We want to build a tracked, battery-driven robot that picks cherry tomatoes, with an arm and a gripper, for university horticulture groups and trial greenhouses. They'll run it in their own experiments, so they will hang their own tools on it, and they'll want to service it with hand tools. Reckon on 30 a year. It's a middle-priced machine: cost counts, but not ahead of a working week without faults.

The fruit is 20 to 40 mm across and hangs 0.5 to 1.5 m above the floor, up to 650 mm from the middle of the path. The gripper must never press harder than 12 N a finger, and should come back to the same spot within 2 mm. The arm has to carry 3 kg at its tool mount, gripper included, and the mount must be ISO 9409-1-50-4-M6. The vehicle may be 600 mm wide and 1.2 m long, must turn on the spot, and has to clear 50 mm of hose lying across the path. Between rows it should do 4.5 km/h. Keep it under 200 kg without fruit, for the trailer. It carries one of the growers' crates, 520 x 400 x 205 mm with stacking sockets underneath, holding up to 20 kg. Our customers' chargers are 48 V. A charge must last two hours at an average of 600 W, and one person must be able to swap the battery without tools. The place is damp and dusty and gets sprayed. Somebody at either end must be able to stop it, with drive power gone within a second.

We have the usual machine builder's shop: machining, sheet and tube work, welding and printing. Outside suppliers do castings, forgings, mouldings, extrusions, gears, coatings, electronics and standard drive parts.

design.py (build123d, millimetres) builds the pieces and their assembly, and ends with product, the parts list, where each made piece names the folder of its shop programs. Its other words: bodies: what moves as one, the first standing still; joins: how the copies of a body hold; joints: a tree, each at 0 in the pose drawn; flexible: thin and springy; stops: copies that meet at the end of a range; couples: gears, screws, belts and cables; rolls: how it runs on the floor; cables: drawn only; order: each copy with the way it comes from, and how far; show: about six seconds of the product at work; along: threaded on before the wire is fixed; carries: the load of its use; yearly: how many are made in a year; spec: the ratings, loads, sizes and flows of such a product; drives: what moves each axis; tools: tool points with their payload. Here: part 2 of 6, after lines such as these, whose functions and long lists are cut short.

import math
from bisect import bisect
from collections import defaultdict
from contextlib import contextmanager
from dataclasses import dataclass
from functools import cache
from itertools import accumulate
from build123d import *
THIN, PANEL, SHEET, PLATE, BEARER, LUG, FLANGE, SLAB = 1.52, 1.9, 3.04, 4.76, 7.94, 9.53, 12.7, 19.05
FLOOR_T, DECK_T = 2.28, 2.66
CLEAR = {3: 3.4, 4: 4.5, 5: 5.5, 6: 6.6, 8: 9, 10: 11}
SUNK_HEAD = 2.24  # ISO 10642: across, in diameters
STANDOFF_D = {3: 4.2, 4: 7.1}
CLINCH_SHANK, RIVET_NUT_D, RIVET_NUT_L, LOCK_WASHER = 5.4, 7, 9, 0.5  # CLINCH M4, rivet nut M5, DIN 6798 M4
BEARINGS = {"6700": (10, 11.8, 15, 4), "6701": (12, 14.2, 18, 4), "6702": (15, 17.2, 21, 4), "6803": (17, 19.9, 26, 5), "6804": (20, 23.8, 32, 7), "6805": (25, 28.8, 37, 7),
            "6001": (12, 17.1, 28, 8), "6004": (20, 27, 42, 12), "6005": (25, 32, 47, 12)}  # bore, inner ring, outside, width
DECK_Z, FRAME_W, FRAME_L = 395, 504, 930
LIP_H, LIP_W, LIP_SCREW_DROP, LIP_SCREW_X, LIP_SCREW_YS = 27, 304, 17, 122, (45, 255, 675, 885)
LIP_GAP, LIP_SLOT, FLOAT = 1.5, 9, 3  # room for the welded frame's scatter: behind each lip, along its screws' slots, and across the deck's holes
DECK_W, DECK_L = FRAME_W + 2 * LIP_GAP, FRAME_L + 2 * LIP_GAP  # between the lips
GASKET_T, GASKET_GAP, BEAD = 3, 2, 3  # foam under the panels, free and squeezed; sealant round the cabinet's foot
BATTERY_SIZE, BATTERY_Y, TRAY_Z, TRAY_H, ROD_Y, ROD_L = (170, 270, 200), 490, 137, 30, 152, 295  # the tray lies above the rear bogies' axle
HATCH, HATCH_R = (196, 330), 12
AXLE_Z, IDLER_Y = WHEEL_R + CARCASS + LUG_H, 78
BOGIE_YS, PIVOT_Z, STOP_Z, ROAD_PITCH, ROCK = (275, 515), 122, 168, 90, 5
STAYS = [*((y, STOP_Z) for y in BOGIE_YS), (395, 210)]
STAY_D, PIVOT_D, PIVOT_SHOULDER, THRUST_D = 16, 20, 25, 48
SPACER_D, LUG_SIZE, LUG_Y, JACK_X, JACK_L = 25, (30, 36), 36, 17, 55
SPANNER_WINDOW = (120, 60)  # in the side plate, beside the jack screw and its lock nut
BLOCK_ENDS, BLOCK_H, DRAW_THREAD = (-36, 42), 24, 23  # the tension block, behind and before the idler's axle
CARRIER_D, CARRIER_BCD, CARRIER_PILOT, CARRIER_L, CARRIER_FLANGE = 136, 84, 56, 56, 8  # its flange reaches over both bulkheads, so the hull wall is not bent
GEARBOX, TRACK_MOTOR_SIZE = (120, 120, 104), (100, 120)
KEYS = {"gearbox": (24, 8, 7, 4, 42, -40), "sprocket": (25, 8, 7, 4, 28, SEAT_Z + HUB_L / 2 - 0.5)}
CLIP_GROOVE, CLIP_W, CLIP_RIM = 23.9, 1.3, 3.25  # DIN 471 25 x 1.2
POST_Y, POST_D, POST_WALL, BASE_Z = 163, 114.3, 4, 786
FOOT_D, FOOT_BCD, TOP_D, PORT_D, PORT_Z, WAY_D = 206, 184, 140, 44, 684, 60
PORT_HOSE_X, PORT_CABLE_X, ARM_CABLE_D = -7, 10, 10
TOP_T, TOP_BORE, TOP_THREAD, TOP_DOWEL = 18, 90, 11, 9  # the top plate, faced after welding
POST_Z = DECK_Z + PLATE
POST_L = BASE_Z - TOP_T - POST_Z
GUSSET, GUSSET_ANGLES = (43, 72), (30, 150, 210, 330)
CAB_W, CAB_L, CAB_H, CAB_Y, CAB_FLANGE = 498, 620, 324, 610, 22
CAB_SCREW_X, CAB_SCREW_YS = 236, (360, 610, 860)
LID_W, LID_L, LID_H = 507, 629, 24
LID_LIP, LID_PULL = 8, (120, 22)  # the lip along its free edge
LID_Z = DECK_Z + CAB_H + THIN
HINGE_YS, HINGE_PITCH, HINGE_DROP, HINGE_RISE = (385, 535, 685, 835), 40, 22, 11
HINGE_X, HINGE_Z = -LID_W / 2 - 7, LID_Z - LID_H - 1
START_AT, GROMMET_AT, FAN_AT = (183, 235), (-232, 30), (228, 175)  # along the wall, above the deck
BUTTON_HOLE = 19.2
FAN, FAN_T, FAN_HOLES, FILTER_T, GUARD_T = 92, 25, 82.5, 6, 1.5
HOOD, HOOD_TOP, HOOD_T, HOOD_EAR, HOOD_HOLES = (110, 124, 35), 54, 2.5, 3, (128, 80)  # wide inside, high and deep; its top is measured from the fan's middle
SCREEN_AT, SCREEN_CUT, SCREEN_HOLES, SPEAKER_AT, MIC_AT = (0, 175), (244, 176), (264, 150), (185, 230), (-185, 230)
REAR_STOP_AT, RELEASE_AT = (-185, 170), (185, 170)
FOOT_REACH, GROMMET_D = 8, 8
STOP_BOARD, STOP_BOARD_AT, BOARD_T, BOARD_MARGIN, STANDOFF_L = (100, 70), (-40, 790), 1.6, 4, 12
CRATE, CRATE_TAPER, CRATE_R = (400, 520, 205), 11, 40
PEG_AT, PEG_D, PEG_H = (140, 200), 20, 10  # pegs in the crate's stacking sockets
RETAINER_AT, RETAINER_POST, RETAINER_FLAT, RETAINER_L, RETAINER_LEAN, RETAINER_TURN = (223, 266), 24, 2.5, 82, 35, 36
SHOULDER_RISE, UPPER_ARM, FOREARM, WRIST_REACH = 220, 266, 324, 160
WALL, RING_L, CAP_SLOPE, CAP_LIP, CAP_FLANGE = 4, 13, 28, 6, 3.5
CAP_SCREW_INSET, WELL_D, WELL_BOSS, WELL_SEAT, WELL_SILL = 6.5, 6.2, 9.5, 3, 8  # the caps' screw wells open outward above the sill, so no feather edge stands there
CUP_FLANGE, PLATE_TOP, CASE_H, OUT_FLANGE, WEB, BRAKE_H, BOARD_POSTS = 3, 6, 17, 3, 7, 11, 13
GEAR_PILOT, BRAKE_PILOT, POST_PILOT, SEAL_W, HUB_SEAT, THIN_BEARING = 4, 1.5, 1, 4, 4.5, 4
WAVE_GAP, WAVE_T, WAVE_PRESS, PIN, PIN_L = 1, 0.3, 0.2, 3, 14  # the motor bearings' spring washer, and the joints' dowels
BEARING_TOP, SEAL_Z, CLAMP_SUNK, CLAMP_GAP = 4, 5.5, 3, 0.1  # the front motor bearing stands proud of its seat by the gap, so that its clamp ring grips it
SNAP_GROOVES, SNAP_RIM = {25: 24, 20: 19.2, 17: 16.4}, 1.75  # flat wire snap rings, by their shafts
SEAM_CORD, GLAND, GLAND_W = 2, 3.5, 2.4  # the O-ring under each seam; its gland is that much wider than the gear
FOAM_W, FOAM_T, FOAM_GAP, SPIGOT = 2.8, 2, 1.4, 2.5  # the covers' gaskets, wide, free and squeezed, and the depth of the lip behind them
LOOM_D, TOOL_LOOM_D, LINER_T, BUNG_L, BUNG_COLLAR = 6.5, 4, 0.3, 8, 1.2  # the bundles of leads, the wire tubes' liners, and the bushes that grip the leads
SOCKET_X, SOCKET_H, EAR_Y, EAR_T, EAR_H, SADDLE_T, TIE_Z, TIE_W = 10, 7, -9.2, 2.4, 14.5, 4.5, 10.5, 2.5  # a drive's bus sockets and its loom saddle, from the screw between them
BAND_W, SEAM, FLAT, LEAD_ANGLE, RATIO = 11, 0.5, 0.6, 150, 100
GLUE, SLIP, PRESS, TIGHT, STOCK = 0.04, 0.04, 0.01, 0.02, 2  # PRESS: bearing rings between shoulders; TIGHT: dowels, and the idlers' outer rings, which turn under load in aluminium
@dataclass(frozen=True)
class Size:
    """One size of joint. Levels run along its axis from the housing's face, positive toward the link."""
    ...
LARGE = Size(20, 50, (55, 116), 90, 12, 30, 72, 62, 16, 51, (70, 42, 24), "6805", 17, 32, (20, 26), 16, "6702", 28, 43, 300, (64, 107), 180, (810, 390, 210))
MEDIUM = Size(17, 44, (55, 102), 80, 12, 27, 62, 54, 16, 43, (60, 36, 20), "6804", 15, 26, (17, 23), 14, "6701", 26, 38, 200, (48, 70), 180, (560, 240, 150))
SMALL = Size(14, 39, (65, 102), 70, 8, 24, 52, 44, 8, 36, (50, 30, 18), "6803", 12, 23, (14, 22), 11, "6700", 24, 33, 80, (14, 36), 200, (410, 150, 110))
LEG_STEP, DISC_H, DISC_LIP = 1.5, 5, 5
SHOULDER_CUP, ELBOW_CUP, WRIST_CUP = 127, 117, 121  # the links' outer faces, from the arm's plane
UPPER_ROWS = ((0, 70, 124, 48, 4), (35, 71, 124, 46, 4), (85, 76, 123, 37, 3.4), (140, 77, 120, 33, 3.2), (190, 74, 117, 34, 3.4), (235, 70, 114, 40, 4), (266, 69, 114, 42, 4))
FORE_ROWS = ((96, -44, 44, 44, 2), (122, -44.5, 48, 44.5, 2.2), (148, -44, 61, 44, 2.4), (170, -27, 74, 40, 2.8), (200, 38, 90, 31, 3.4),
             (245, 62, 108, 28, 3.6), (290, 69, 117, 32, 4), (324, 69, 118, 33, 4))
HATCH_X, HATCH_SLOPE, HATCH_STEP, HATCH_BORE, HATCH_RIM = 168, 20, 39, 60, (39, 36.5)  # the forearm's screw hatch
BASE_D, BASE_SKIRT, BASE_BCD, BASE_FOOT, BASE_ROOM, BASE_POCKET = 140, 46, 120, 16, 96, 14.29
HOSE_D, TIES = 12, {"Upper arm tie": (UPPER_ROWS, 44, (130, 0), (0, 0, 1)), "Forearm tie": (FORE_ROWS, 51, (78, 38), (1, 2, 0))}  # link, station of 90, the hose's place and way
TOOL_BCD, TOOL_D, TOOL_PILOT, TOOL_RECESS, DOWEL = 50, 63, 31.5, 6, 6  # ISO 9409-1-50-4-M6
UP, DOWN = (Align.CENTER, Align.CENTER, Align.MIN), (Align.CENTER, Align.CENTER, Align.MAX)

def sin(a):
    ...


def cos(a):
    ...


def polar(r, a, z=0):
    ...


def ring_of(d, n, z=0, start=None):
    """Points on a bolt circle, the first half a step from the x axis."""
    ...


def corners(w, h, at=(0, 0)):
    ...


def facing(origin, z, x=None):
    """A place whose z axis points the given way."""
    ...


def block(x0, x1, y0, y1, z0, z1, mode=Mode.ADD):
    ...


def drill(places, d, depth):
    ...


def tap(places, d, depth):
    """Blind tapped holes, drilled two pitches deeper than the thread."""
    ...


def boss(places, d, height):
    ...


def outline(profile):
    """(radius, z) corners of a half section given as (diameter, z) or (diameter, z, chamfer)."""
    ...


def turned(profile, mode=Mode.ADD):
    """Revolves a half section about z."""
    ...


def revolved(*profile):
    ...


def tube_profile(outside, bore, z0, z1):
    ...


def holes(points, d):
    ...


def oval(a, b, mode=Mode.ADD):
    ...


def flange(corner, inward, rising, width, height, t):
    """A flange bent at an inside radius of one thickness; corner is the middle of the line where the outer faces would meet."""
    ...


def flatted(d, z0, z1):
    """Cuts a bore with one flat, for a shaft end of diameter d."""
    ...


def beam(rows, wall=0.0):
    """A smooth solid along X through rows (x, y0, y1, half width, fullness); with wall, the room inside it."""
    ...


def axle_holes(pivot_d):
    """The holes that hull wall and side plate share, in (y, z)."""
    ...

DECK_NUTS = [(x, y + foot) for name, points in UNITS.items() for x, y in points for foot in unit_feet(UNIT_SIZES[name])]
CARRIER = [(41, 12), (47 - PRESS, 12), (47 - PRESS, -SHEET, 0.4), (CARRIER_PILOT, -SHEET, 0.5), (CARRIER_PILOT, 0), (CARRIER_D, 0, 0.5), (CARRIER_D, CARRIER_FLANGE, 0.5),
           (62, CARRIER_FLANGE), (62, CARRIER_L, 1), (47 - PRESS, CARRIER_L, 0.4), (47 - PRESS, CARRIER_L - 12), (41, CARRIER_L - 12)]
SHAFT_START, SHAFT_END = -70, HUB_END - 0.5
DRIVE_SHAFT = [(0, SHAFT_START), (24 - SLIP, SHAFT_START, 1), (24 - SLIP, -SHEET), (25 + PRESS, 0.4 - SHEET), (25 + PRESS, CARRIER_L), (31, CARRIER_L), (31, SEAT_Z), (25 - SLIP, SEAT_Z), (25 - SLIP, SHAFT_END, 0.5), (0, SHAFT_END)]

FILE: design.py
@cache
def make_side_plate():
    front, back, low, high = IDLER_Y - 48, BOGIE_YS[1] + 70, PIVOT_Z - 22, STAYS[2][1] + 20
    with BuildPart() as part:
        with BuildSketch() as face:
            Polygon((front, AXLE_Z - 36), (front + 150, low), (back - 40, low), (back, AXLE_Z), (back - 70, high), (front + 200, high), (front, AXLE_Z + 42), align=None)
            fillet(face.vertices(), 14)
            axle_holes(CLEAR[8])
            with Locations((STAYS[2][0], 152)):
                SlotOverall(180, 66, mode=Mode.SUBTRACT)
            with Locations((IDLER_Y + LUG_Y + LUG + SPANNER_WINDOW[0] / 2, AXLE_Z)):
                RectangleRounded(*SPANNER_WINDOW, 8, mode=Mode.SUBTRACT)
        extrude(amount=PLATE)
    return part.part


@cache
def make_tension_lug():
    with BuildPart() as part:
        with BuildSketch() as face:
            Rectangle(*LUG_SIZE, align=(Align.MIN, Align.CENTER))
            fillet(face.vertices().group_by(Axis.X)[-1], 8)
            holes([(JACK_X, 0)], 8)
        extrude(amount=LUG)
    return part.part


@cache
def make_tension_block():  # Nut of the idler's bolt and cover of the hull wall's slot; a screw through the front end plate draws it forward
    back, nose = BLOCK_ENDS
    with BuildPart() as part:
        with BuildSketch():
            with Locations(((back + nose) / 2, 0)):
                RectangleRounded(nose - back, BLOCK_H, 3)
            holes([(0, 0)], 10)
        extrude(amount=FLANGE)
        tap([facing((nose, 0, FLANGE / 2), (1, 0, 0))], 6, DRAW_THREAD)
    return part.part


@cache
def make_slot_cover():
    with BuildPart() as part:
        with BuildSketch():
            RectangleRounded(76, 62, 6)
            holes([(0, 0)], CLEAR[10])
        extrude(amount=SHEET)
    return part.part


@cache
def make_bearing_carrier():
    with BuildPart() as part:
        turned(CARRIER)
        drill(ring_of(CARRIER_BCD, 4, CARRIER_FLANGE), CLEAR[8], CARRIER_FLANGE)
    return part.part


def key_seat(which):
    """The floor of a key seat on the drive shaft; its x runs along the shaft."""
    d, _, _, deep, _, middle = KEYS[which]
    return facing((d / 2 - deep, 0, middle), (1, 0, 0), (0, 0, 1))


@cache
def make_drive_shaft():
    with BuildPart() as part:
        turned(DRIVE_SHAFT)
        turned([(0, SHAFT_START), (4, SHAFT_START), (0, SHAFT_START + 3.5)], Mode.SUBTRACT)  # centre hole
        turned(tube_profile(30, CLIP_GROOVE, -CLIP_W, 0), Mode.SUBTRACT)
        tap([(0, 0, SHAFT_END)], 8, 17)
        for which, (_, wide, high, _, long, _) in KEYS.items():
            with BuildSketch(key_seat(which)):
                SlotCenterToCenter(long, wide)
            extrude(amount=high, mode=Mode.SUBTRACT)
    return part.part


END_WASHER, THRUST_WASHER = (40, CLEAR[8], PLATE), (THRUST_D, PIVOT_D + 0.3, SHEET)


@cache
def make_washer(outside, bore, t):
    with BuildPart() as part:
        with BuildSketch():
            Circle(outside / 2)
            holes([(0, 0)], bore)
        extrude(amount=t)
    return part.part


@cache
def make_gearmotor_case():
    (w, h, deep), (frame, length) = GEARBOX, TRACK_MOTOR_SIZE
    with BuildPart() as part:
        Box(w, h, deep, align=DOWN)
        fillet(part.edges().filter_by(Axis.Z), 14)
        block(-frame / 2, frame / 2, h / 2 - 1, h / 2 + length, -(deep + frame) / 2, (frame - deep) / 2)  # motor
        boss([facing((0, h / 2 + length, -deep / 2), (0, 1, 0))], frame - 10, 40)  # brake and encoder
        turned([(0, 1), (36.1, 1), (36.1, -10), (44, -10), (44, 10 - deep), (36.1, 10 - deep), (36.1, -deep - 1), (0, -deep - 1)], Mode.SUBTRACT)
        drill(ring_of(CARRIER_BCD, 4), 8, 16)
    return part.part


@cache
def make_gearmotor_output():
    d, wide, high, sunk = KEYS["gearbox"][:4]
    deep = GEARBOX[2]
    with BuildPart() as part:
        turned([(d, 0), (36, 0), (36, -10.05), (43.8, -10.05), (43.8, 10.05 - deep), (36, 10.05 - deep), (36, -deep), (d, -deep)])
        block(0, d / 2 + high - sunk + 0.3, -wide / 2, wide / 2, -deep, 0, Mode.SUBTRACT)
    return part.part


# ================================================================ deck and pedestal
def board_holes(size, at=(0, 0)):
    return corners(size[0] - 2 * BOARD_MARGIN, size[1] - 2 * BOARD_MARGIN, at)


@cache
def make_deck():
    """Its top face is z = 0."""
    half, bend = DECK_W / 2 + DECK_T, 2 * DECK_T
    with BuildPart() as part:
        with BuildSketch():
            with Locations((0, FRAME_L / 2)):
                Rectangle(2 * (half - bend), DECK_L)
            with Locations((0, -LIP_GAP), (0, FRAME_L + LIP_GAP)):
                Rectangle(LIP_W, 2 * DECK_T, mode=Mode.SUBTRACT)
                with GridLocations(LIP_W + DECK_T, 0, 2, 1):
                    Rectangle(DECK_T, 4 * DECK_T, mode=Mode.SUBTRACT)  # bend reliefs
            with Locations((0, BATTERY_Y)):
                RectangleRounded(*HATCH, HATCH_R, mode=Mode.SUBTRACT)
            holes([(0, POST_Y)], WAY_D)
            holes([(x, POST_Y + y) for x, y, _ in ring_of(FOOT_BCD, 6, start=0)], CLEAR[8] + FLOAT)
            holes([(side * CAB_SCREW_X, y) for side in (-1, 1) for y in CAB_SCREW_YS], CLEAR[5] + FLOAT)
            holes(DECK_NUTS, CLINCH_SHANK)
            holes(board_holes(STOP_BOARD, STOP_BOARD_AT), STANDOFF_D[3])
        extrude(amount=-DECK_T)
        for way in (-1, 1):
            flange((way * half, FRAME_L / 2, 0), (-way, 0, 0), (0, 0, -1), DECK_L, LIP_H, DECK_T)
            flange((0, FRAME_L / 2 + way * (DECK_L / 2 + DECK_T), 0), (0, -way, 0), (0, 0, -1), LIP_W, LIP_H, DECK_T)
        with BuildSketch(*deck_screws()):
            SlotOverall(LIP_SLOT, CLEAR[5], rotation=90)
        extrude(amount=-DECK_T, mode=Mode.SUBTRACT)
    return part.part


@cache
def make_edge_strip():
    """As it lies round the edge of the battery hatch."""
    with BuildPart() as part:
        for outside, inside, z0, z1, mode in ((2.5, -1.5, -DECK_T - 1.5, 1.5, Mode.ADD), (5, 0, -DECK_T, 0, Mode.SUBTRACT)):
            with BuildSketch(Plane.XY.offset(z0)):
                for grow, side in ((outside, Mode.ADD), (inside, Mode.SUBTRACT)):
                    RectangleRounded(HATCH[0] + 2 * grow, HATCH[1] + 2 * grow, HATCH_R + grow, mode=side)
            extrude(amount=z1 - z0, mode=mode)
    return part.part


def deck_screws():
    """On the lips' outer faces; x points up."""
    return ([facing((way * (DECK_W / 2 + DECK_T), y, -LIP_SCREW_DROP), (way, 0, 0), (0, 0, 1)) for way in (-1, 1) for y in LIP_SCREW_YS]
            + [facing((x, FRAME_L / 2 + way * (DECK_L / 2 + DECK_T), -LIP_SCREW_DROP), (0, way, 0), (0, 0, 1)) for way in (-1, 1) for x in (-LIP_SCREW_X, LIP_SCREW_X)])


@cache
def make_deck_shim():  # Peeled to the gap, and pushed up round the screw before this is tightened
    with BuildPart() as part:
        with BuildSketch():
            Rectangle(16, 16)
            with Locations((8, 0)):
                SlotCenterToCenter(16, CLEAR[5], mode=Mode.SUBTRACT)
        extrude(amount=-LIP_GAP)
    return part.part


@cache
def make_pedestal_tube():
    with BuildPart() as part:
        turned(tube_profile(POST_D, POST_D - 2 * POST_WALL, 0, POST_L))
        drill([facing((0, -POST_D / 2, PORT_Z - POST_Z), (0, -1, 0))], PORT_D, POST_D / 4)
    return part.part


@cache
def make_pedestal_foot():
    with BuildPart() as part:
        with BuildSketch():
            Circle(FOOT_D / 2)
            holes([(0, 0)], WAY_D)
            holes(ring_of(FOOT_BCD, 6, start=0), CLEAR[8])
        extrude(amount=PLATE)
    return part.part


@cache
def make_pedestal_top():  # Its holes are blind, so they stay clear of the weld below
    with BuildPart() as part:
        turned(tube_profile(TOP_D + 4, TOP_BORE, 0, TOP_T))
        tap(ring_of(BASE_BCD, 4, TOP_T), 8, TOP_THREAD)
        drill(ring_of(BASE_BCD, 2, TOP_T, 0), DOWEL - TIGHT, TOP_DOWEL)
        drill(ring_of(BASE_BCD, 2, TOP_T, 0), DOWEL - 0.2, TOP_DOWEL + 1)
    return part.part


@cache
def make_gusset():
    w, h = GUSSET
    with BuildPart() as part:
        with BuildSketch():
            Polygon((0, 0), (w, 0), (w, 4), (6, h), (0, h), align=None)
        extrude(amount=PLATE)
    return part.part


# ================================================================ cabinet: each wall's outer face is z = 0, its foot y = 0, the inside -z
def cabinet_wall(width, flanged):
    bend = 2 * THIN
    block(-width / 2, width / 2, bend, CAB_H - bend, -THIN, 0)
    flange((0, 0, 0), (0, 1, 0), (0, 0, -1), flanged, CAB_FLANGE, THIN)
    flange((0, CAB_H, 0), (0, -1, 0), (0, 0, -1), flanged, CAB_FLANGE, THIN)


@cache
def make_cabinet_front():
    with BuildPart() as part:
        cabinet_wall(CAB_W, CAB_W - 2 * CAB_FLANGE - 2)
        drill([START_AT], BUTTON_HOLE, THIN)
        drill([GROMMET_AT], GROMMET_D, THIN)
    return part.part


@cache
def make_cabinet_back():
    with BuildPart() as part:
        cabinet_wall(CAB_W, CAB_W - 2 * CAB_FLANGE - 2)
        with BuildSketch():
            with Locations(SCREEN_AT):
                RectangleRounded(*SCREEN_CUT, 3)
        extrude(amount=-THIN, mode=Mode.SUBTRACT)
        drill(corners(*SCREEN_HOLES, SCREEN_AT), CLEAR[4], THIN)
        drill([SPEAKER_AT, REAR_STOP_AT], 22.3, THIN)
        drill([RELEASE_AT], BUTTON_HOLE, THIN)
        drill([MIC_AT], 12.2, THIN)
    return part.part


def cabinet_side():
    cabinet_wall(CAB_L - 2 * THIN, CAB_L - 2 * THIN)
    drill([FAN_AT], FAN - 8, THIN)
    drill(corners(FAN_HOLES, FAN_HOLES, FAN_AT), CLEAR[4], THIN)
    drill(corners(*HOOD_HOLES, FAN_AT), CLINCH_SHANK, THIN)
    drill([facing((y - CAB_Y, THIN, CAB_SCREW_X - CAB_W / 2), (0, 1, 0)) for y in CAB_SCREW_YS], CLEAR[6], THIN)
    reached = [(y - CAB_Y, CAB_SCREW_X) for y in CAB_SCREW_YS] + [(way * RETAINER_AT[1], RETAINER_AT[0]) for way in (-1, 1)]
    drill([facing((y, CAB_H, x - CAB_W / 2), (0, 1, 0)) for y, x in reached], 11, THIN)  # for the driver and the lid's screw heads


@cache
def make_cabinet_right():
    with BuildPart() as part:
        cabinet_side()
    return part.part


@cache
def make_cabinet_left():
    with BuildPart() as part:
        cabinet_side()
        drill([(CAB_Y - y + x, HINGE_Z - HINGE_DROP - DECK_Z) for y in HINGE_YS for x in (-HINGE_PITCH / 2, HINGE_PITCH / 2)], CLINCH_SHANK, THIN)
    return part.part


@cache
def make_cabinet_seal():
    """The bead as it lies on the deck, round the cabinet's foot."""
    with BuildPart() as part:
        for out, z in ((BEAD, 0), (0.5, BEAD + 1)):
            with BuildSketch(Plane.XY.offset(z)):
                Rectangle(CAB_W + 2 * out, CAB_L + 2 * out)
        loft(ruled=True)
        Box(CAB_W, CAB_L, 4 * BEAD, mode=Mode.SUBTRACT)
    return part.part


@cache
def make_grommet(wall):
    with BuildPart() as part:
        turned([(5, -wall - 1.5), (10, -wall - 1.5, 0.5), (10, -wall), (GROMMET_D, -wall), (GROMMET_D, 0), (10, 0), (10, 1.5, 0.5), (5, 1.5)])
    return part.part


@cache
def make_port_grommet():
    """As it lies in the pedestal's port; it grips and seals the arm's cable and the hose."""
    mouth, inside = facing((0, -POST_D / 4, 0), (0, -1, 0)), POST_D - 2 * POST_WALL
    with BuildPart() as part:
        turned(tube_profile(POST_D + 2, inside - 2, -PORT_D, PORT_D))
        with Locations(mouth):
            Cylinder(PORT_D / 2 + 1.5, POST_D, align=UP, mode=Mode.INTERSECT)
        for x, d in ((PORT_HOSE_X, HOSE_D), (PORT_CABLE_X, ARM_CABLE_D)):
            drill([facing((x, -POST_D, 0), (0, -1, 0))], d, POST_D)
        add(Pos(0, 0, POST_Z - PORT_Z) * make_pedestal_tube(), mode=Mode.SUBTRACT)
    return part.part


@cache
def make_clinch_nut():
    with BuildPart() as part:
        turned([(4, -0.9), (CLINCH_SHANK, -0.9), (CLINCH_SHANK, 0), (7.9, 0), (7.9, 2), (4, 2)])
    return part.part


@cache
def make_lid():
    """Its top face is z = 0."""
    bend = 2 * THIN
    with BuildPart() as part:
        Box(LID_W - 2 * bend, LID_L - 2 * bend, THIN, align=DOWN)
        for way in (-1, 1):
            flange((way * LID_W / 2, 0, 0), (-way, 0, 0), (0, 0, -1), LID_L - 2 * bend, LID_H, THIN)
            flange((0, way * LID_L / 2, 0), (0, -way, 0), (0, 0, -1), LID_W - 2 * bend, LID_H, THIN)
        drill(corners(2 * RETAINER_AT[0], 2 * RETAINER_AT[1]) + corners(2 * PEG_AT[0], 2 * PEG_AT[1]), CLEAR[4], THIN)
        drill([facing((-LID_W / 2, y + x - CAB_Y, HINGE_Z + HINGE_RISE - LID_Z), (-1, 0, 0)) for y in HINGE_YS for x in (-HINGE_PITCH / 2, HINGE_PITCH / 2)], CLEAR[4], THIN)
    return part.part


@cache
def make_lid_lip():  # It is stitch-welded under the skirt, 15 in every 100, not folded from it
    x, y, (wide, deep) = LID_W / 2, LID_L / 2, LID_PULL
    with BuildPart() as part:
        with BuildSketch() as face:
            Polygon((x - THIN, 2 * THIN - y), (x + LID_LIP, 2 * THIN - y), (x + LID_LIP, y + deep), (x - wide, y + deep), (x - wide, y - THIN), (x - THIN, y - THIN), align=None)
            fillet([v for v in face.vertices() if v.X > x or v.Y > y], 5)
        extrude(amount=THIN)
    return part.part


PEG = [(0, 0), (PEG_D, 0), (PEG_D, PEG_H, 3), (0, PEG_H)]


@cache
def make_crate_peg():  # The pegs take the crate's push when the vehicle brakes
    with BuildPart() as part:
        turned(PEG)
        drill([(0, 0, PEG_H)], 4, PEG_H)
    return part.part


@cache
def make_hinge_fixed():
    """The pin lies along y; the ledge stops the lid upright."""
    wall = -CAB_W / 2 - HINGE_X
    with BuildPart() as part:
        block(wall - 5, wall, -30, 30, -HINGE_DROP - 8, -7)
        block(-18, wall, -30, 30, -11, -7)
        for y in (-30, 18.1):
            block(-5, 5, y, y + 11.9, -8, 0)
            boss([facing((0, y, 0), (0, 1, 0))], 10, 11.9)
        boss([facing((0, -30, 0), (0, 1, 0))], 5, 60)
        block(-18, -10, -16, 16, -8, 0)
        drill([facing((wall - 5, y, -HINGE_DROP), (-1, 0, 0)) for y in (-HINGE_PITCH / 2, HINGE_PITCH / 2)], CLEAR[4], 5)
    return part.part


@cache
def make_hinge_moving():
    skirt = -LID_W / 2 - HINGE_X
    with BuildPart() as part:
        boss([facing((0, -18, 0), (0, 1, 0))], 10, 36)
        block(0, skirt, -18, 18, 1, 7)
        block(0, skirt, -28, 28, 6, 19)
        drill([facing((0, 18, 0), (0, 1, 0))], 5.06, 36)
        drill([facing((skirt, y, HINGE_RISE), (1, 0, 0)) for y in (-HINGE_PITCH / 2, HINGE_PITCH / 2)], 4, skirt)
    return part.part


@cache
def make_fan():
    with BuildPart() as part:
        with BuildSketch():
            RectangleRounded(FAN, FAN, 5)
            holes([(0, 0)], FAN - 4)
            Circle(17)
            with PolarLocations(30, 7):
                Rectangle(32, 9, rotation=15)
            holes(corners(FAN_HOLES, FAN_HOLES), CLEAR[4])
        extrude(amount=-FAN_T)
    return part.part


@cache
def make_fan_guard():
    with BuildPart() as part:
        with BuildSketch():
            for r in range(FAN // 2, 10, -7):
                Circle(r)
                Circle(r - 2, mode=Mode.SUBTRACT)
            with PolarLocations(0, 2, 45, 180):
                Rectangle(FAN_HOLES * math.sqrt(2), 2.5)
            with Locations(*corners(FAN_HOLES, FAN_HOLES)):
                Circle(4.5)
            holes(corners(FAN_HOLES, FAN_HOLES), CLEAR[4])
        extrude(amount=-GUARD_T)
    return part.part


@cache
def make_fan_filter():
    with BuildPart() as part:
        with BuildSketch():
            RectangleRounded(FAN + 6, FAN + 6, 5)
            with GridLocations(0, 9, 1, 8):
                Rectangle(72, 5, mode=Mode.SUBTRACT)
            holes(corners(FAN_HOLES, FAN_HOLES), CLEAR[4])
        extrude(amount=FILTER_T)
    return part.part


@cache
def make_fan_hood():  # Open below; it leaves the air as much room as the grille's slots
    """It lies on the cabinet's wall, y up."""
    (w, h, deep), edge = HOOD, HOOD_HOLES[0] / 2 + 6
    half, low = w / 2, HOOD_TOP - h
    with BuildPart() as part:
        block(-half - HOOD_T, half + HOOD_T, low, HOOD_TOP, 0, deep)
        fillet(part.edges().filter_by(Axis.Y).group_by(Axis.Z)[-1], 4)
        block(-edge, edge, low, HOOD_TOP, 0, HOOD_EAR)
        block(-half, half, low - 1, HOOD_TOP - HOOD_T, -1, deep - HOOD_T, Mode.SUBTRACT)
        drill([(x, y, HOOD_EAR) for x, y in corners(*HOOD_HOLES)], CLEAR[4], HOOD_EAR)
    return part.part


@cache
def make_panel_computer():
    with BuildPart() as part:
        Box(SCREEN_HOLES[0] + 14, SCREEN_CUT[1] + 24, 9, align=UP)
        fillet(part.edges().filter_by(Axis.Z), 6)
        block(-108, 108, -68, 68, 8, 9, Mode.SUBTRACT)
        Box(SCREEN_CUT[0] - 3, SCREEN_CUT[1] - 3, 46, align=DOWN)
        drill([facing((x, y, 0), (0, 0, -1)) for x, y in corners(*SCREEN_HOLES)], 4, 7)
    return part.part


@cache
def make_stop_board():  # It precharges the drives before the second contactor closes
    with BuildPart() as part:
        with BuildSketch():
            Rectangle(*STOP_BOARD)
            holes(board_holes(STOP_BOARD), 3.2)
        extrude(amount=BOARD_T)
    return part.part


@cache
def make_crate():
    w, l, h = CRATE
    with BuildPart() as part:
        for inset, floor, mode in ((4, 0, Mode.ADD), (7, 3, Mode.SUBTRACT)):
            with BuildSketch(Plane.XY.offset(h)):
                RectangleRounded(w - 2 * inset, l - 2 * inset, CRATE_R - inset)
            extrude(amount=floor - h, taper=math.degrees(math.atan(CRATE_TAPER / h)), mode=mode)
        with BuildSketch(Plane.XY.offset(h)):
            RectangleRounded(w, l, CRATE_R)
            RectangleRounded(w - 13, l - 13, CRATE_R - 6.5, mode=Mode.SUBTRACT)
        extrude(amount=-20)
        rows = [32, 78, 120, 163]
        with BuildSketch(Plane.XZ):
            with Locations(*[(18 * k, z) for k in range(-8, 9) for z in rows if z < rows[-1] or abs(k) > 3]):
                SlotOverall(32, 11, rotation=90)
            with Locations((0, rows[-1] + 3)):
                RectangleRounded(104, 28, 9)
        extrude(amount=l, both=True, mode=Mode.SUBTRACT)
        with BuildSketch(Plane.YZ):
            with Locations(*[(x + 18 * k, z) for x in (-168, -56, 56, 168) for k in range(-2, 3) for z in rows]):
                SlotOverall(32, 11, rotation=90)
        extrude(amount=w, both=True, mode=Mode.SUBTRACT)
        with BuildSketch(Plane.XZ):
            Polygon((w / 2 - CRATE_TAPER - 5, 0), (w / 2 - CRATE_TAPER, 0), (w / 2 - 1, h - 19), (w / 2 - 6, h - 19), align=None)
            mirror(about=Plane.YZ)
        ribs = extrude(amount=2, both=True, mode=Mode.PRIVATE)
        with Locations(*[(0, 112 * k, 0) for k in range(-2, 3)]):
            add(ribs)
        sockets = corners(2 * PEG_AT[0], 2 * PEG_AT[1])
        boss(sockets, PEG_D + 7, PEG_H + 4)
        drill([(x, y, PEG_H + 1) for x, y in sockets], PEG_D + 1, PEG_H + 1)
    return part.part


RETAINER_STEM = [(0, 0), (16, 0), (16, 1.5, 0.4), (8, 1.5), (8, RETAINER_POST + 6, 0.8), (0, RETAINER_POST + 6)]


@cache
def make_retainer_post():
    with BuildPart() as part:
        turned(RETAINER_STEM)
        for flat in ((RETAINER_FLAT, 5), (-5, -RETAINER_FLAT)):
            block(-5, 5, *flat, RETAINER_POST - 8, RETAINER_POST + 6, Mode.SUBTRACT)
        tap([facing((0, 0, 0), (0, 0, -1))], 4, 8)
        drill([facing((0, RETAINER_FLAT, RETAINER_POST), (0, 1, 0))], 4, 8)
    return part.part


@cache
def make_retainer():  # Its tip is set to the crate's round corner, and guides it onto the pegs
    with BuildPart() as part:
        with BuildSketch():
            with Locations((RETAINER_L / 2 - 6, 0)):
                SlotOverall(RETAINER_L, 11)
            holes([(0, 0)], CLEAR[4])
        extrude(amount=SHEET)
    return part.part


# ================================================================ the actuator cartridge, in three sizes
def cup_profile(s):
    """The rim centres the brake; the rear bearing slides in its seat, against the spring washer."""
    stator, rim, seat, bottom = s.stator[0] + GLUE, s.floor - BRAKE_PILOT, s.bearing_d + SLIP / 2, s.rear - s.bearing_w - WAVE_GAP
    return [(s.seal_d - 1.5, s.floor), (s.brake_d + SLIP, s.floor), (s.brake_d + SLIP, rim, 0.3), (s.cup_d - SLIP, rim, 0.8), (s.cup_d - SLIP, 0), (s.gear_d, 0, 0.3), (s.gear_d, CUP_FLANGE),
            (stator, CUP_FLANGE, 0.5), (stator, s.rear + 1), (stator - 4, s.rear + 1), (stator - 4, s.rear), (seat, s.rear, 0.4), (seat, bottom), (s.seal_d - 1.5, bottom)]


def adapter_profile(s):
    """The front bearing locates the shaft: its outer ring lies between the shoulder and the clamp ring."""
    nose, seat, recess = PLATE_TOP + GEAR_PILOT - 0.3, s.front + CLAMP_GAP, s.clamp_d + 0.6
    return [(s.seat_d, seat, 0.4), (recess, seat), (recess, s.plate_end, 0.3), (s.stator[0], s.plate_end, 0.5), (s.stator[0], CUP_FLANGE), (s.gear_d, CUP_FLANGE), (s.gear_d, PLATE_TOP, 0.3),
            (s.out_d - SLIP, PLATE_TOP), (s.out_d - SLIP, nose, 0.4), (s.seal_d, nose, 0.4), (s.seal_d, SEAL_Z), (s.seal_d - 1.5, SEAL_Z), (s.seal_d - 1.5, BEARING_TOP), (s.seat_d, BEARING_TOP)]


def shaft_profile(s):
    d, end, tip, collar, (seat, land) = s.shaft_d, s.brake_end - 4, s.gear_top - 0.5, s.plate_end - 1, shaft_flats(s)[1]
    return [(s.shaft_bore, end), (d - 1, end, 0.3), (d - 1, s.floor - 1), (s.journal_d, s.floor - 0.5), (s.journal_d, s.rear), (d + 2.5, s.rear, 0.3), (d + 2.5, collar - 1.5), (d + 5, collar - 1.5),
            (d + 5, collar), (d + 2.5, collar), (d + 2.5, s.front), (s.journal_d, s.front), (s.journal_d, seat - 0.5), (d - 1, seat), (d - 1, land), (s.tip_seal[0], land + 0.8),
            (s.tip_seal[0], tip, 0.4), (s.shaft_bore, tip)]


def shaft_flats(s):
    return ((s.brake_end - 4, s.floor - 0.5), (PLATE_TOP + GEAR_PILOT, s.gear_top - SEAL_W - 1))


def output_profile(s):
    spigot, seal, mouth = s.spline_d + 0.6 - SLIP, s.tip_seal[1], s.gear_top - SEAL_W
    return [(s.neck_d, s.gear_top, 0.3), (seal, s.gear_top), (seal, mouth, 0.4), (seal + 4, mouth, 0.3), (seal + 4, s.gear_top - 1), (spigot, s.gear_top - 1, 0.3), (spigot, s.gear_top),
            (s.out_d, s.gear_top), (s.out_d, s.reach, 0.3), (s.pilot_d - SLIP, s.reach), (s.pilot_d - SLIP, s.reach + 4, 0.5), (s.neck_d, s.reach + 4)]


def band_profile(s):
    return [(s.gear_d + GLUE, 0, 0.3), (2 * s.radius - 2.5, 0, 0.4), (2 * s.radius - 2.5, BAND_W, 0.4), (s.gear_d + 2, BAND_W), (s.gear_d + 2, PLATE_TOP), (s.gear_d + GLUE, PLATE_TOP)]


def wire_tube_profile(s):
    """One neck is bonded into the output flange up to its shoulder; the other takes the bearing and the encoder ring."""
    bore, (rear, front), shoulder = s.tube_bore, s.tube_ends, s.hub_end + THIN_BEARING
    return [(bore, rear, 0.3), (s.neck_d + PRESS, rear, 0.3), (s.neck_d + PRESS, shoulder), (s.tube_d, shoulder), (s.tube_d, s.gear_top), (s.neck_d - GLUE / 2, s.gear_top),
            (s.neck_d - GLUE / 2, front, 0.3), (bore, front, 0.3)]


def hub_profile(s):
    """The encoder hub stops on the motor shaft's end, and holds the wire tube's bearing."""
    seat, bore, top, end, collar = BEARINGS[s.tube_bearing][2] + PRESS, s.shaft_d - 1 + GLUE / 2, s.brake_end - 0.5, s.brake_end - 4, s.hub_end + THIN_BEARING
    return [(seat, s.hub_end, 0.3), (s.hub_d, s.hub_end, 0.3), (s.hub_d, collar), (s.hub_d + 3, collar), (s.hub_d + 3, top, 0.3), (bore, top, 0.3), (bore, end), (seat, end)]


def brake_screws(s, z):
    return ring_of(s.brake_bcd, 3, z)


def board_posts(s, z):
    return ring_of(s.brake_bcd, 3, z, start=90)


def case_pin(s, z):
    return (s.gear_bcd / 2, 0, z)


def output_pin(s, z):
    return (s.out_bcd / 2, 0, z)


def lead_hole(s, z):
    return polar(s.brake_bcd / 2, LEAD_ANGLE, z)


def bus_sockets(s):
    return [(x, s.brake_bcd / 2 - 4, s.mouth) for x in (-SOCKET_X, SOCKET_X)]

def gland_profile(s, mouth):
    """The mouth of a link, with the gland for the O-ring that runs on the cartridge."""
    return [(s.gear_d + GLAND, mouth, 0.3), (s.gear_d + GLAND, mouth + GLAND_W), (s.gear_d + 2, mouth + GLAND_W)]


@cache
def make_motor_cup(s):
    with BuildPart() as part:
        turned(cup_profile(s))
        drill(ring_of(s.gear_bcd, s.gear_screws, CUP_FLANGE), CLEAR[3], CUP_FLANGE)
        drill(brake_screws(s, s.rear), 3, s.rear - s.floor)
        drill([lead_hole(s, s.rear)], 5.5, s.rear - s.floor)
        drill([case_pin(s, CUP_FLANGE)], PIN + TIGHT, CUP_FLANGE)
    return part.part


@cache
def make_adapter_plate(s):
    with BuildPart() as part:
        turned(adapter_profile(s))
        drill(ring_of(s.gear_bcd, s.gear_screws, PLATE_TOP), CLEAR[3], PLATE_TOP - CUP_FLANGE)
        drill([case_pin(s, PLATE_TOP)], PIN - TIGHT, PLATE_TOP - CUP_FLANGE)
        tap([facing(p, (0, 0, -1)) for p in ring_of(s.clamp_bcd, 3, s.front + CLAMP_GAP)], 3, 6)
    return part.part


@cache
def make_clamp_ring(s):
    with BuildPart() as part:
        turned(tube_profile(s.clamp_d, s.bearing_d - 4, 0, SHEET))
        with Locations(*ring_of(s.clamp_bcd, 3, SHEET)):
            CounterSinkHole(CLEAR[3] / 2, 3 * SUNK_HEAD / 2, counter_sink_angle=90)
    return part.part


@cache
def make_motor_shaft(s):  # Flats drive the brake disc and the wave generator
    with BuildPart() as part:
        turned(shaft_profile(s))
        turned(tube_profile(s.shaft_d + 1, SNAP_GROOVES[s.shaft_d], BEARING_TOP, BEARING_TOP + CLIP_W), Mode.SUBTRACT)
        for z0, z1 in shaft_flats(s):
            block((s.shaft_d - 1) / 2 - FLAT, s.shaft_d, -s.shaft_d, s.shaft_d, *((z0 + 0.5, z1 + 1) if z0 > 0 else (z0, z1 - 0.5)), Mode.SUBTRACT)
    return part.part


@cache
def make_output_flange(s):
    with BuildPart() as part:
        turned(output_profile(s))
        drill(ring_of(s.out_bcd, s.out_screws, s.reach), CLEAR[3], OUT_FLANGE)
        drill([output_pin(s, s.reach)], PIN - TIGHT, OUT_FLANGE)
    return part.part


@cache
def make_wire_tube(s):
    with BuildPart() as part:
        turned(wire_tube_profile(s))
    return part.part


@cache
def make_tube_liner(s):  # The leads slide in it as they twist; its rear end is flared over the tube's edge
    outside, bore, flare, (rear, front) = s.tube_bore + 0.09, s.tube_bore - 2 * LINER_T, s.neck_d - 0.6, s.tube_ends
    with BuildPart() as part:
        turned([(bore, rear - LINER_T, 0.45), (flare, rear - LINER_T), (flare, rear), (outside, rear, 0.3), (outside, front - BUNG_L - 0.5), (bore, front - BUNG_L - 0.5)])
    return part.part


@cache
def make_loom_bush(s, bundle):  # Pushed into the wire tube's front mouth, it closes on the leads, which then turn with the link
    with BuildPart() as part:
        turned([(bundle, -BUNG_L), (s.tube_bore + 0.3, -BUNG_L, 0.4), (s.tube_bore + 0.3, 0), (s.tube_bore + 3, 0), (s.tube_bore + 3, BUNG_COLLAR), (bundle, BUNG_COLLAR)])
    return part.part


@cache
def make_loom_saddle():  # Its foot is keyed between a drive's bus sockets, and each loom is tied to an ear, just behind its plug
    foot, reach, back = SOCKET_X - 6.2, SOCKET_X + LOOM_D / 2, EAR_Y - EAR_T - 0.8
    with BuildPart() as part:
        block(-reach, reach, back, EAR_Y, 0, EAR_H)
        block(LOOM_D - reach, reach - LOOM_D, back, EAR_Y, SADDLE_T, EAR_H, Mode.SUBTRACT)
        block(-reach, reach, back, EAR_Y - EAR_T, TIE_Z - 0.2, TIE_Z + TIE_W + 0.2, Mode.SUBTRACT)
        block(-foot, foot, EAR_Y, foot, 0, SADDLE_T)
        drill([(0, 0, SADDLE_T)], CLEAR[3], SADDLE_T)
    return part.part


@cache
def make_loom_tie(bundle):
    """As it lies round the leads and the saddle's ear, whose face is y = 0."""
    r, ear = bundle / 2, LOOM_D / 2
    with BuildPart() as part:
        with BuildSketch():
            for out, mode in ((0.8, Mode.ADD), (0, Mode.SUBTRACT)):
                with Locations((0, r)):
                    Circle(r + out, mode=mode)
                Polygon((-r - out, r), (-ear - out, 0), (-ear - out, -EAR_T - out), (ear + out, -EAR_T - out), (ear + out, 0), (r + out, r), align=None, mode=mode)
        extrude(amount=TIE_W)
        block(-2.2, 2.2, -EAR_T - 4, -EAR_T - 0.8, 0, TIE_W)  # head
    return part.part


@cache
def make_encoder_hub(s):
    with BuildPart() as part:
        turned(hub_profile(s))
    return part.part


@cache
def make_spring_washer(s):  # It is 2 high when free, and is drawn a little into the ring that it presses on
    r, rise = s.bearing_d / 2 - 0.3, WAVE_GAP + WAVE_PRESS - WAVE_T
    with BuildPart() as part:
        with BuildSketch(Plane.XZ):
            with BuildLine():
                arcs = [ThreePointArc((-r - 0.1, z + rise), (0, z), (r + 0.1, z + rise)) for z in (0, WAVE_T)]
                for end in (0, 1):
                    Line(arcs[0] @ end, arcs[1] @ end)
            make_face()
        extrude(amount=r + 1, both=True)
        turned(tube_profile(2 * r, 2 * r - 4, -1, 3), Mode.INTERSECT)
    return part.part


@cache
def make_seam_band(s):
    with BuildPart() as part:
        turned(band_profile(s))
    return part.part


@cache
def make_stator(s):
    outside, bore, length = s.stator
    a, b = s.rear + 1, s.rear + 1 + length
    with BuildPart() as part:
        turned([(bore + 2, a), (outside, a), (outside, b - 4), (outside - 4, b - 4), (outside - 4, b, 1.5), (bore + 2, b, 1), (bore + 2, b - 4), (bore, b - 4), (bore, a + 3), (bore + 2, a + 3)])
    return part.part


@cache
def make_rotor(s):
    with BuildPart() as part:
        turned(tube_profile(s.stator[1] - 1, s.shaft_d + 2.5 + GLUE, s.rear + 3, s.plate_end - 2.5))
    return part.part


@cache
def make_lip_seal(d, outside):  # The grease lies toward +z
    with BuildPart() as part:
        turned([(d + 1.5, 0), (outside, 0), (outside, SEAL_W), (outside - 2, SEAL_W), (outside - 2, 1), (d + 2.4, 1), (d + 1.6, SEAL_W - 0.5), (d, SEAL_W - 1.2)])
    return part.part


@cache
def make_o_ring(bore, cord):
    with BuildPart() as part:
        Torus((bore + cord) / 2, cord / 2)
    return part.part


def raceway(s, grow):
    """The crossed rollers' track, as (diameter, z)."""
    middle = PLATE_TOP + CASE_H / 2 + 1.5
    return [(s.out_d + grow, middle - 3.5), (s.out_d + 7 + grow, middle), (s.out_d + grow, middle + 3.5)]


@cache
def make_gear_case(s):
    """Flexspline and outer bearing ring."""
    z, spline, brim = PLATE_TOP, s.spline_d, PLATE_TOP + GEAR_PILOT
    with BuildPart() as part:
        turned([(s.out_d + 5.6, z), (s.gear_d, z), (s.gear_d, z + CASE_H), (s.out_d + 0.1, z + CASE_H), *raceway(s, 0.1)[::-1], (s.out_d + 0.1, brim + 1), (spline, brim + 1),
                (spline, s.gear_top - 1.5), (spline - 1.2, s.gear_top - 1.5), (spline - 1.2, brim), (s.out_d, brim), (s.out_d, z + 1.2), (s.out_d + 5.6, z + 1.2)])
        drill(ring_of(s.gear_bcd, s.gear_screws, z + CASE_H), CLEAR[3], CASE_H)
        drill([case_pin(s, z + 5)], PIN + TIGHT, 5)
    return part.part


@cache
def make_gear_output(s):
    """Rigid ring and inner bearing ring."""
    foot = PLATE_TOP + GEAR_PILOT + 1.5
    with BuildPart() as part:
        turned([(s.spline_d + 0.6, foot), (s.out_d, foot), *raceway(s, 0), (s.out_d, s.gear_top), (s.spline_d + 0.6, s.gear_top)])
        turned(tube_profile(s.spline_d + 4.3, s.spline_d + 1.7, s.gear_top - 0.8, s.gear_top), Mode.SUBTRACT)  # O-ring groove
        drill(ring_of(s.out_bcd, s.out_screws, s.gear_top), 3, 9)
        drill([output_pin(s, s.gear_top)], PIN + TIGHT, 6)
    return part.part


@cache
def make_wave_generator(s):
    (z0, z1), top, dish = shaft_flats(s)[1], s.gear_top - 2, s.tip_seal[1] + 5
    with BuildPart() as part:
        turned([(0, z0 + 0.5), (s.shaft_d + 7, z0 + 0.5), (s.shaft_d + 7, top - 8), (s.spline_d - 1.3, top - 8), (s.spline_d - 1.3, top), (dish, top), (dish, z1), (0, z1)])
        flatted(s.shaft_d - 1, z0, z1)
    return part.part


@cache
def make_brake_body(s):
    slot, bore, z = s.brake_bcd - 7, s.shaft_d + 5, s.floor
    with BuildPart() as part:
        turned([(bore, s.brake_end), (s.brake_d, s.brake_end, 0.5), (s.brake_d, z), (bore, z), (bore, z - 1.9), (slot, z - 1.9), (slot, z - 4.1), (bore, z - 4.1)])
        drill(brake_screws(s, z), CLEAR[3], BRAKE_H)
        drill([lead_hole(s, z)], 5.5, BRAKE_H)
        drill(board_posts(s, s.brake_end + POST_PILOT), 6 + SLIP, POST_PILOT)
        drill(board_posts(s, s.brake_end + 7), 3, 7)
    return part.part


@cache
def make_brake_disc(s):
    hub, disc, z = s.shaft_d + 4, s.brake_bcd - 8, s.floor
    with BuildPart() as part:
        turned([(0, s.brake_end), (hub, s.brake_end), (hub, z - 4), (disc, z - 4), (disc, z - 2), (hub, z - 2), (hub, z - 1), (0, z - 1)])
        flatted(s.shaft_d - 1, s.brake_end, z)
    return part.part


@cache
def make_motor_encoder(s):
    with BuildPart() as part:
        turned(tube_profile(s.hub_d + 7, s.hub_d + GLUE, s.board + 1, s.hub_end + THIN_BEARING))
    return part.part


@cache
def make_output_encoder(s):  # Its nose stops on the bearing's inner ring, which sets the read gap
    bore = s.neck_d + PRESS + GLUE / 2
    with BuildPart() as part:
        turned([(bore, s.board + 1), (s.hub_d - 2, s.board + 1), (s.hub_d - 2, s.hub_end - 0.5), (s.neck_d + 1.6, s.hub_end - 0.5), (s.neck_d + 1.6, s.hub_end), (bore, s.hub_end)])
    return part.part


@cache
def make_joint_drive(s):
    """Round board on three posts, with the read heads in front and power stage and bus sockets behind."""
    back, r = s.board - BOARD_T, s.brake_d / 2
    with BuildPart() as part:
        with BuildSketch(Plane.XY.offset(back)):
            Circle(r)
            holes([(0, 0)], s.tube_d)
            with Locations((0, 7 - r)):
                Rectangle(2 * r, r, align=(Align.CENTER, Align.MAX), mode=Mode.SUBTRACT)
        extrude(amount=BOARD_T)
        boss(board_posts(s, s.board), 6, BOARD_POSTS + POST_PILOT)
        boss([lead_hole(s, s.board)], 6.5, 4)  # motor and brake socket
        for x, y, z in bus_sockets(s):
            block(x - 6, x + 6, y - 5, y + 5, z, back)  # XT30 and a four-pole data socket, side by side
        for x in (-7, 0, 7):
            block(x - 2.5, x + 2.5, 8 - r, 13 - r, back - 1.5, back)  # half bridges
        for x in (-1, 1):
            block(x * (r - 9) - 4, x * (r - 9) + 4, -3, 5, back - 2.5, back)  # processor, bus chip
        drill(board_posts(s, s.brake_end + POST_PILOT), CLEAR[3], POST_PILOT + BOARD_POSTS + BOARD_T)
    return part.part


# ================================================================ module housings: short leg along +x, long leg along -z, parted at y = 0
def short_face(s):
    return facing((s.legs[0], 0, 0), (1, 0, 0), (0, 1, 0))


def long_face(s):
    return facing((0, 0, -s.legs[1]), (0, 0, -1), (0, -1, 0))


def cap_face(s):
    return facing((-round(0.93 * s.radius), 0, 0), (-cos(CAP_SLOPE), 0, sin(CAP_SLOPE)), (0, 1, 0))


def cap_screws(s):
    return [cap_face(s) * Pos(way * (s.radius - CAP_SCREW_INSET), 0, 0) for way in (-1, 1)]


def cap_mouth(s):
    return s.radius - 11, s.radius - 8


def cap_rim(s):
    return s.radius - 0.5, s.radius / cos(CAP_SLOPE) - 0.5


def tee(barrel, leg, blend, s):
    """Barrel and leg, both overlong, blended where they meet."""
    with BuildPart(mode=Mode.PRIVATE) as part:
        boss([facing((-2 * s.radius, 0, 0), (1, 0, 0), (0, 0, 1))], 2 * barrel, 4 * s.radius)
        Cylinder(leg, s.legs[1] + 10, align=DOWN)
        fillet([e for e in part.edges() if e.geom_type not in (GeomType.CIRCLE, GeomType.LINE)], blend)
    return part.part


@cache
def housing_skin(s):
    return tee(s.radius, s.radius - LEG_STEP, min(12, s.legs[0] - s.radius + 3), s)


@cache
def housing_room(s):  # The cored room, with its three mouths
    mouth = s.cup_d - 2 * STOCK
    with BuildPart() as part:
        add(tee(s.radius - WALL, s.radius - LEG_STEP - WALL, 6, s))
        for face, land in zip(housing_faces(s), (RING_L, RING_L, CAP_LIP)):
            split(bisect_by=Plane(face * Pos(0, 0, -land)), keep=Keep.BOTTOM)
        fillet([edge for face in part.faces().filter_by(GeomType.PLANE) for edge in face.edges()], 2)
        with Locations(short_face(s), long_face(s)):
            add(revolved((0, -RING_L - 1), (mouth, -RING_L - 1), (mouth, 5), (0, 5)))
        with BuildSketch(cap_face(s) * Pos(0, 0, -CAP_LIP - 0.5)):
            Ellipse(*cap_mouth(s))
        extrude(amount=CAP_LIP + 5)
    return part.part


def housing_faces(s):
    return [short_face(s), long_face(s), cap_face(s)]


@cache
def make_housing(s):
    with BuildPart() as part:
        add(housing_skin(s))
        for face in housing_faces(s):
            split(bisect_by=Plane(face), keep=Keep.BOTTOM)
        add(housing_room(s), mode=Mode.SUBTRACT)
        for face in housing_faces(s)[:2]:
            with Locations(face):
                add(revolved((0, -RING_L - 1), (s.cup_d, -RING_L - 1), (s.cup_d, -0.5), (s.cup_d + 1, 0), (0, 0)), mode=Mode.SUBTRACT)
            tap([face * Pos(*p) for p in ring_of(s.gear_bcd, s.gear_screws)], 3, 8.5)
            drill([face * Pos(*case_pin(s, 0))], PIN + TIGHT, 5)
            drill([face * Pos(*case_pin(s, 0))], PIN - 0.2, 6)
        drill(cap_screws(s), 3, CAP_LIP)
    return part.part


def dome(s, wall):
    """The module cap's body: sections that stand up from the slanted face to a flat end."""
    foot, wires = cap_face(s).position.X, []
    for f, narrower in ((0, 0), (0.45, 0.05), (0.85, 0.15), (1, 0.3)):
        slope, r = math.tan(math.radians(CAP_SLOPE)) * (1 - f), s.radius * (1 - narrower) - wall
        x = foot - f * (0.65 * s.radius - wall) + (0.5 if wall and not f else 0)
        wires.append(Wire.make_ellipse(r, r * math.hypot(1, slope), Plane((x, 0, 0), x_dir=(0, 1, 0), z_dir=(-1, 0, slope))))
    return Solid.make_loft(wires)


def seal_cover(face, rim, mouth):
    """Rebates a cover's edge for its gasket, so that it seats on the land inside, and gives it a lip that reaches into the cast mouth. rim and mouth are half axes."""
    with BuildSketch(face, mode=Mode.PRIVATE) as rebate:
        oval(*(r + 5 for r in rim))
        oval(*(r - FOAM_W for r in rim), Mode.SUBTRACT)
    extrude(rebate.sketch, amount=FOAM_GAP, mode=Mode.SUBTRACT)
    with BuildSketch(face, mode=Mode.PRIVATE) as lip:
        oval(*(r - 1 for r in mouth))
        oval(*(r - SPIGOT for r in mouth), Mode.SUBTRACT)
    extrude(lip.sketch, amount=-SPIGOT)


@cache
def make_cover_gasket(a, b):
    with BuildPart() as part:
        with BuildSketch():
            oval(a, b)
            oval(a - FOAM_W, b - FOAM_W, Mode.SUBTRACT)
        extrude(amount=FOAM_T)
    return part.part


def well_slots(s, wide, level):
    """Cuts a slot from each of the cap's screws out through its side, from that level up."""
    with BuildSketch(cap_face(s) * Pos(0, 0, level), mode=Mode.PRIVATE) as slots:
        with GridLocations(2 * s.radius, 0, 2, 1):
            SlotCenterToCenter(2 * CAP_SCREW_INSET, wide)
    extrude(slots.sketch, amount=s.radius, mode=Mode.SUBTRACT)


@cache
def make_module_cap(s):  # Its screws lie in wells that are shut to the inside
    with BuildPart(mode=Mode.PRIVATE) as room:
        add(dome(s, 2.5))
        split(bisect_by=Plane(cap_face(s) * Pos(0, 0, CAP_FLANGE)), keep=Keep.TOP)
        well_slots(s, WELL_BOSS, 0)
        with BuildSketch(cap_face(s)):
            Ellipse(*(r - SPIGOT for r in cap_mouth(s)))
        extrude(amount=CAP_FLANGE)
    with BuildPart() as part:
        add(dome(s, 0))
        add(room.part, mode=Mode.SUBTRACT)
        seal_cover(cap_face(s), cap_rim(s), cap_mouth(s))
        well_slots(s, WELL_D, WELL_SILL)
        drill([at * Pos(0, 0, WELL_SILL) for at in cap_screws(s)], WELL_D, WELL_SILL - WELL_SEAT)
        drill([at * Pos(0, 0, WELL_SEAT) for at in cap_screws(s)], CLEAR[3], WELL_SEAT)
    return part.part


# ================================================================ links: x along the link, y along the joint at its far end, parted at z = 0
@dataclass(frozen=True)
class Socket:
    """The end of a link that takes an actuator's output."""
    size: Size
    x: float
    face: float  # y of the housing's face; None if the axis is x
    mouth: float  # gap to the housing's face
    end: float = 0  # y of the outer face, under the disc
    taper: float = 5

    at = property(lambda k: facing((k.x, 0, 0), (1, 0, 0), (0, 0, 1)) if k.face is None else facing((k.x, k.face, 0), (0, 1, 0), (0, 0, 1)))
    top = property(lambda k: k.end - k.face)
    disc_screws = property(lambda k: [k.at * Pos(way * k.size.disc_screw, 0, k.top) for way in (-1, 1)])
    screws = property(lambda k: [k.at * Pos(*p) for p in ring_of(k.size.out_bcd, k.size.out_screws, k.size.reach + WEB - 1)])


J2_SOCKET = Socket(LARGE, 0, LARGE.legs[0], BAND_W + SEAM, SHOULDER_CUP)
J3_SOCKET = Socket(MEDIUM, UPPER_ARM, MEDIUM.legs[0], BAND_W + SEAM, ELBOW_CUP)
J4_SOCKET = Socket(MEDIUM, MEDIUM.legs[1], None, SEAM)
J5_SOCKET = Socket(SMALL, FOREARM, SMALL.legs[0], SEAM, WRIST_CUP, 22)
HATCH_FACE = facing((HATCH_X, 0, 0), (cos(HATCH_SLOPE), -sin(HATCH_SLOPE), 0), (0, 0, 1))
HATCH_SCREWS = [HATCH_FACE * Pos(way * (HATCH_BORE / 2 + 3.8), 0, 0) for way in (-1, 1)]
HATCH_EDGE = HATCH_STEP / cos(HATCH_SLOPE)


@cache
def socket_barrel(k):
    """Overlong at both ends."""
    r, top, pad = k.size.radius, k.top, k.size.disc_r + 0.6
    with BuildPart() as part:
        with BuildSketch(Plane.XZ):
            with BuildLine():
                Polyline((pad, top), (pad, top + 5), (0, top + 5), (0, k.mouth - 5), (r, k.mouth - 5), (r, top - k.taper - 1))
                TangentArc((r, top - k.taper - 1), (pad, top), tangent=(0, 1))
            make_face()
        revolve(axis=Axis.Z)
    return k.at * part.part


@cache
def socket_room(k):  # The cored mouth, the hole in the web and the chamber behind it
    s, rough = k.size, 2 * STOCK
    mouth = [(0, k.mouth - 5), (s.gear_d + 2 - rough, k.mouth - 5), (s.gear_d + 2 - rough, s.reach - STOCK), (s.pilot_d - rough, s.reach - STOCK), (s.pilot_d - rough, s.reach + WEB)]
    with BuildPart() as part:
        with BuildSketch(Plane.XZ) as half:
            if k.face is None:
                chamber = [(HATCH_BORE, s.reach + WEB), (HATCH_BORE, s.reach + WEB + 1), (0, s.reach + WEB + 1)]
            else:
                opening, ceiling = s.out_bcd + 8, k.top - DISC_LIP
                chamber = [(2 * (s.radius - WALL) - 2, s.reach + WEB), (2 * s.disc_screw + 6, ceiling), (opening, ceiling), (opening, k.top + 5), (0, k.top + 5)]
            Polygon(*outline([*mouth, *chamber]), align=None)
            fillet([v for v in half.vertices() if v.X > s.disc_screw and v.Y > k.mouth], 2)
        revolve(axis=Axis.Z)
        if k.face is not None:
            drill([(way * s.disc_screw, 0, k.top + 5) for way in (-1, 1)], 9, DISC_LIP + 5)
    return k.at * part.part


def socket_core(k):
    """What a link's hollow must leave standing."""
    # The edges that it leaves on the core are dressed to R2 in the core box, and drawn sharp
    s = k.size
    reach = s.radius + (20 if k.face is None else -0.3)
    return k.at * revolved((0, -20), (2 * reach, -20), (2 * reach, s.reach + WALL), (s.out_bcd + 12, s.reach + WEB + 0.3), (0, s.reach + WEB + 0.3))


def socket_faces(k):
    """(face, radius) to be machined; z points out of the metal."""
    return [(k.at * Pos(0, 0, k.mouth) * Rot(180, 0, 0), k.size.radius + 2)] + ([] if k.face is None else [(k.at * Pos(0, 0, k.top), k.size.radius)])


def machine_socket(k):
    s = k.size
    for face, r in socket_faces(k):
        with Locations(face):
            Cylinder(r, 10, align=UP, mode=Mode.SUBTRACT)
    with Locations(k.at):
        add(revolved((0, k.mouth), (s.gear_d + GLAND + 0.6, k.mouth), (s.gear_d + GLAND, k.mouth + 0.3), *gland_profile(s, k.mouth)[1:], (s.gear_d + 2, s.reach),
                     (s.pilot_d + 1, s.reach), (s.pilot_d, s.reach + 0.5), (s.pilot_d, s.reach + WEB + 1), (0, s.reach + WEB + 1)), mode=Mode.SUBTRACT)
    drill(k.screws, CLEAR[3], WEB)
    drill([at * Pos(0, 0, 3) for at in k.screws], 6, 3)
    drill([k.at * Pos(*output_pin(s, s.reach + WEB + 1))], PIN + TIGHT, WEB + 2)
    if k.face is not None:
        drill(k.disc_screws, 3, DISC_LIP)


@cache
def upper_arm_skin():
    return beam(UPPER_ROWS).fuse(socket_barrel(J2_SOCKET), socket_barrel(J3_SOCKET))


@cache
def upper_arm_room():
    return beam(UPPER_ROWS, WALL).cut(socket_core(J2_SOCKET), socket_core(J3_SOCKET)).fuse(socket_room(J2_SOCKET), socket_room(J3_SOCKET))


@cache
def make_upper_arm():
    with BuildPart() as part:
        add(upper_arm_skin())
        add(upper_arm_room(), mode=Mode.SUBTRACT)
        machine_socket(J2_SOCKET)
        machine_socket(J3_SOCKET)
    return part.part


def hatch_wedge(grow=0.0):
    """What is cut from the forearm's inner side for its hatch."""
    return HATCH_FACE * Pos(0, -HATCH_EDGE - grow, -grow) * Solid.make_box(140, 140, 45 + grow, Plane((-70, 0, 0)))


@cache
def forearm_skin():
    return beam(FORE_ROWS).fuse(socket_barrel(J5_SOCKET))


@cache
def forearm_room():
    bore = (J4_SOCKET.at * revolved((0, MEDIUM.reach + WEB + 0.5), (HATCH_BORE, MEDIUM.reach + WEB + 0.5), (HATCH_BORE, 110), (0, 110))).split(Plane(HATCH_FACE * Pos(0, 0, STOCK + 2.5)), Keep.BOTTOM)
    bosses = [at * revolved((0, -10), (9, -10), (9, 1), (0, 1)) for at in HATCH_SCREWS]
    hollow = beam(FORE_ROWS, WALL).cut(socket_core(J4_SOCKET), socket_core(J5_SOCKET), hatch_wedge(WALL + 0.5), *bosses)
    return hollow.fuse(bore, socket_room(J4_SOCKET), socket_room(J5_SOCKET))


@cache
def make_forearm():
    with BuildPart() as part:
        add(forearm_skin())
        add(hatch_wedge(), mode=Mode.SUBTRACT)
        add(forearm_room(), mode=Mode.SUBTRACT)
        machine_socket(J4_SOCKET)
        machine_socket(J5_SOCKET)
        tap(HATCH_SCREWS, 3, 6)
    return part.part


def cover_screw_holes(offset):
    for way in (-1, 1):
        drill([(way * offset, 0, DISC_H)], 6.2, DISC_H - 3)
        drill([(way * offset, 0, 3)], CLEAR[3], 3)


@cache
def make_link_cap(s):
    with BuildPart() as part:
        Cylinder(s.disc_r, DISC_H, align=UP)
        fillet(part.edges().filter_by(GeomType.CIRCLE).sort_by(Axis.Z)[-1], 1.5)
        seal_cover(Pos(), (s.disc_r, s.disc_r), (s.out_bcd / 2 + 4, s.out_bcd / 2 + 4))
        drill([(way * s.disc_screw, 0, 0) for way in (-1, 1)], 11.5, SPIGOT)  # the lip clears the screws' bosses
        cover_screw_holes(s.disc_screw)
    return part.part


@cache
def make_hatch_cover():
    with BuildPart() as part:
        with BuildSketch():
            Ellipse(*HATCH_RIM)
        extrude(amount=DISC_H)
        fillet(part.edges().sort_by(Axis.Z)[-1], 1)
        seal_cover(Pos(), HATCH_RIM, (HATCH_BORE / 2, HATCH_BORE / 2))
        cover_screw_holes(HATCH_BORE / 2 + 3.8)
    return part.part
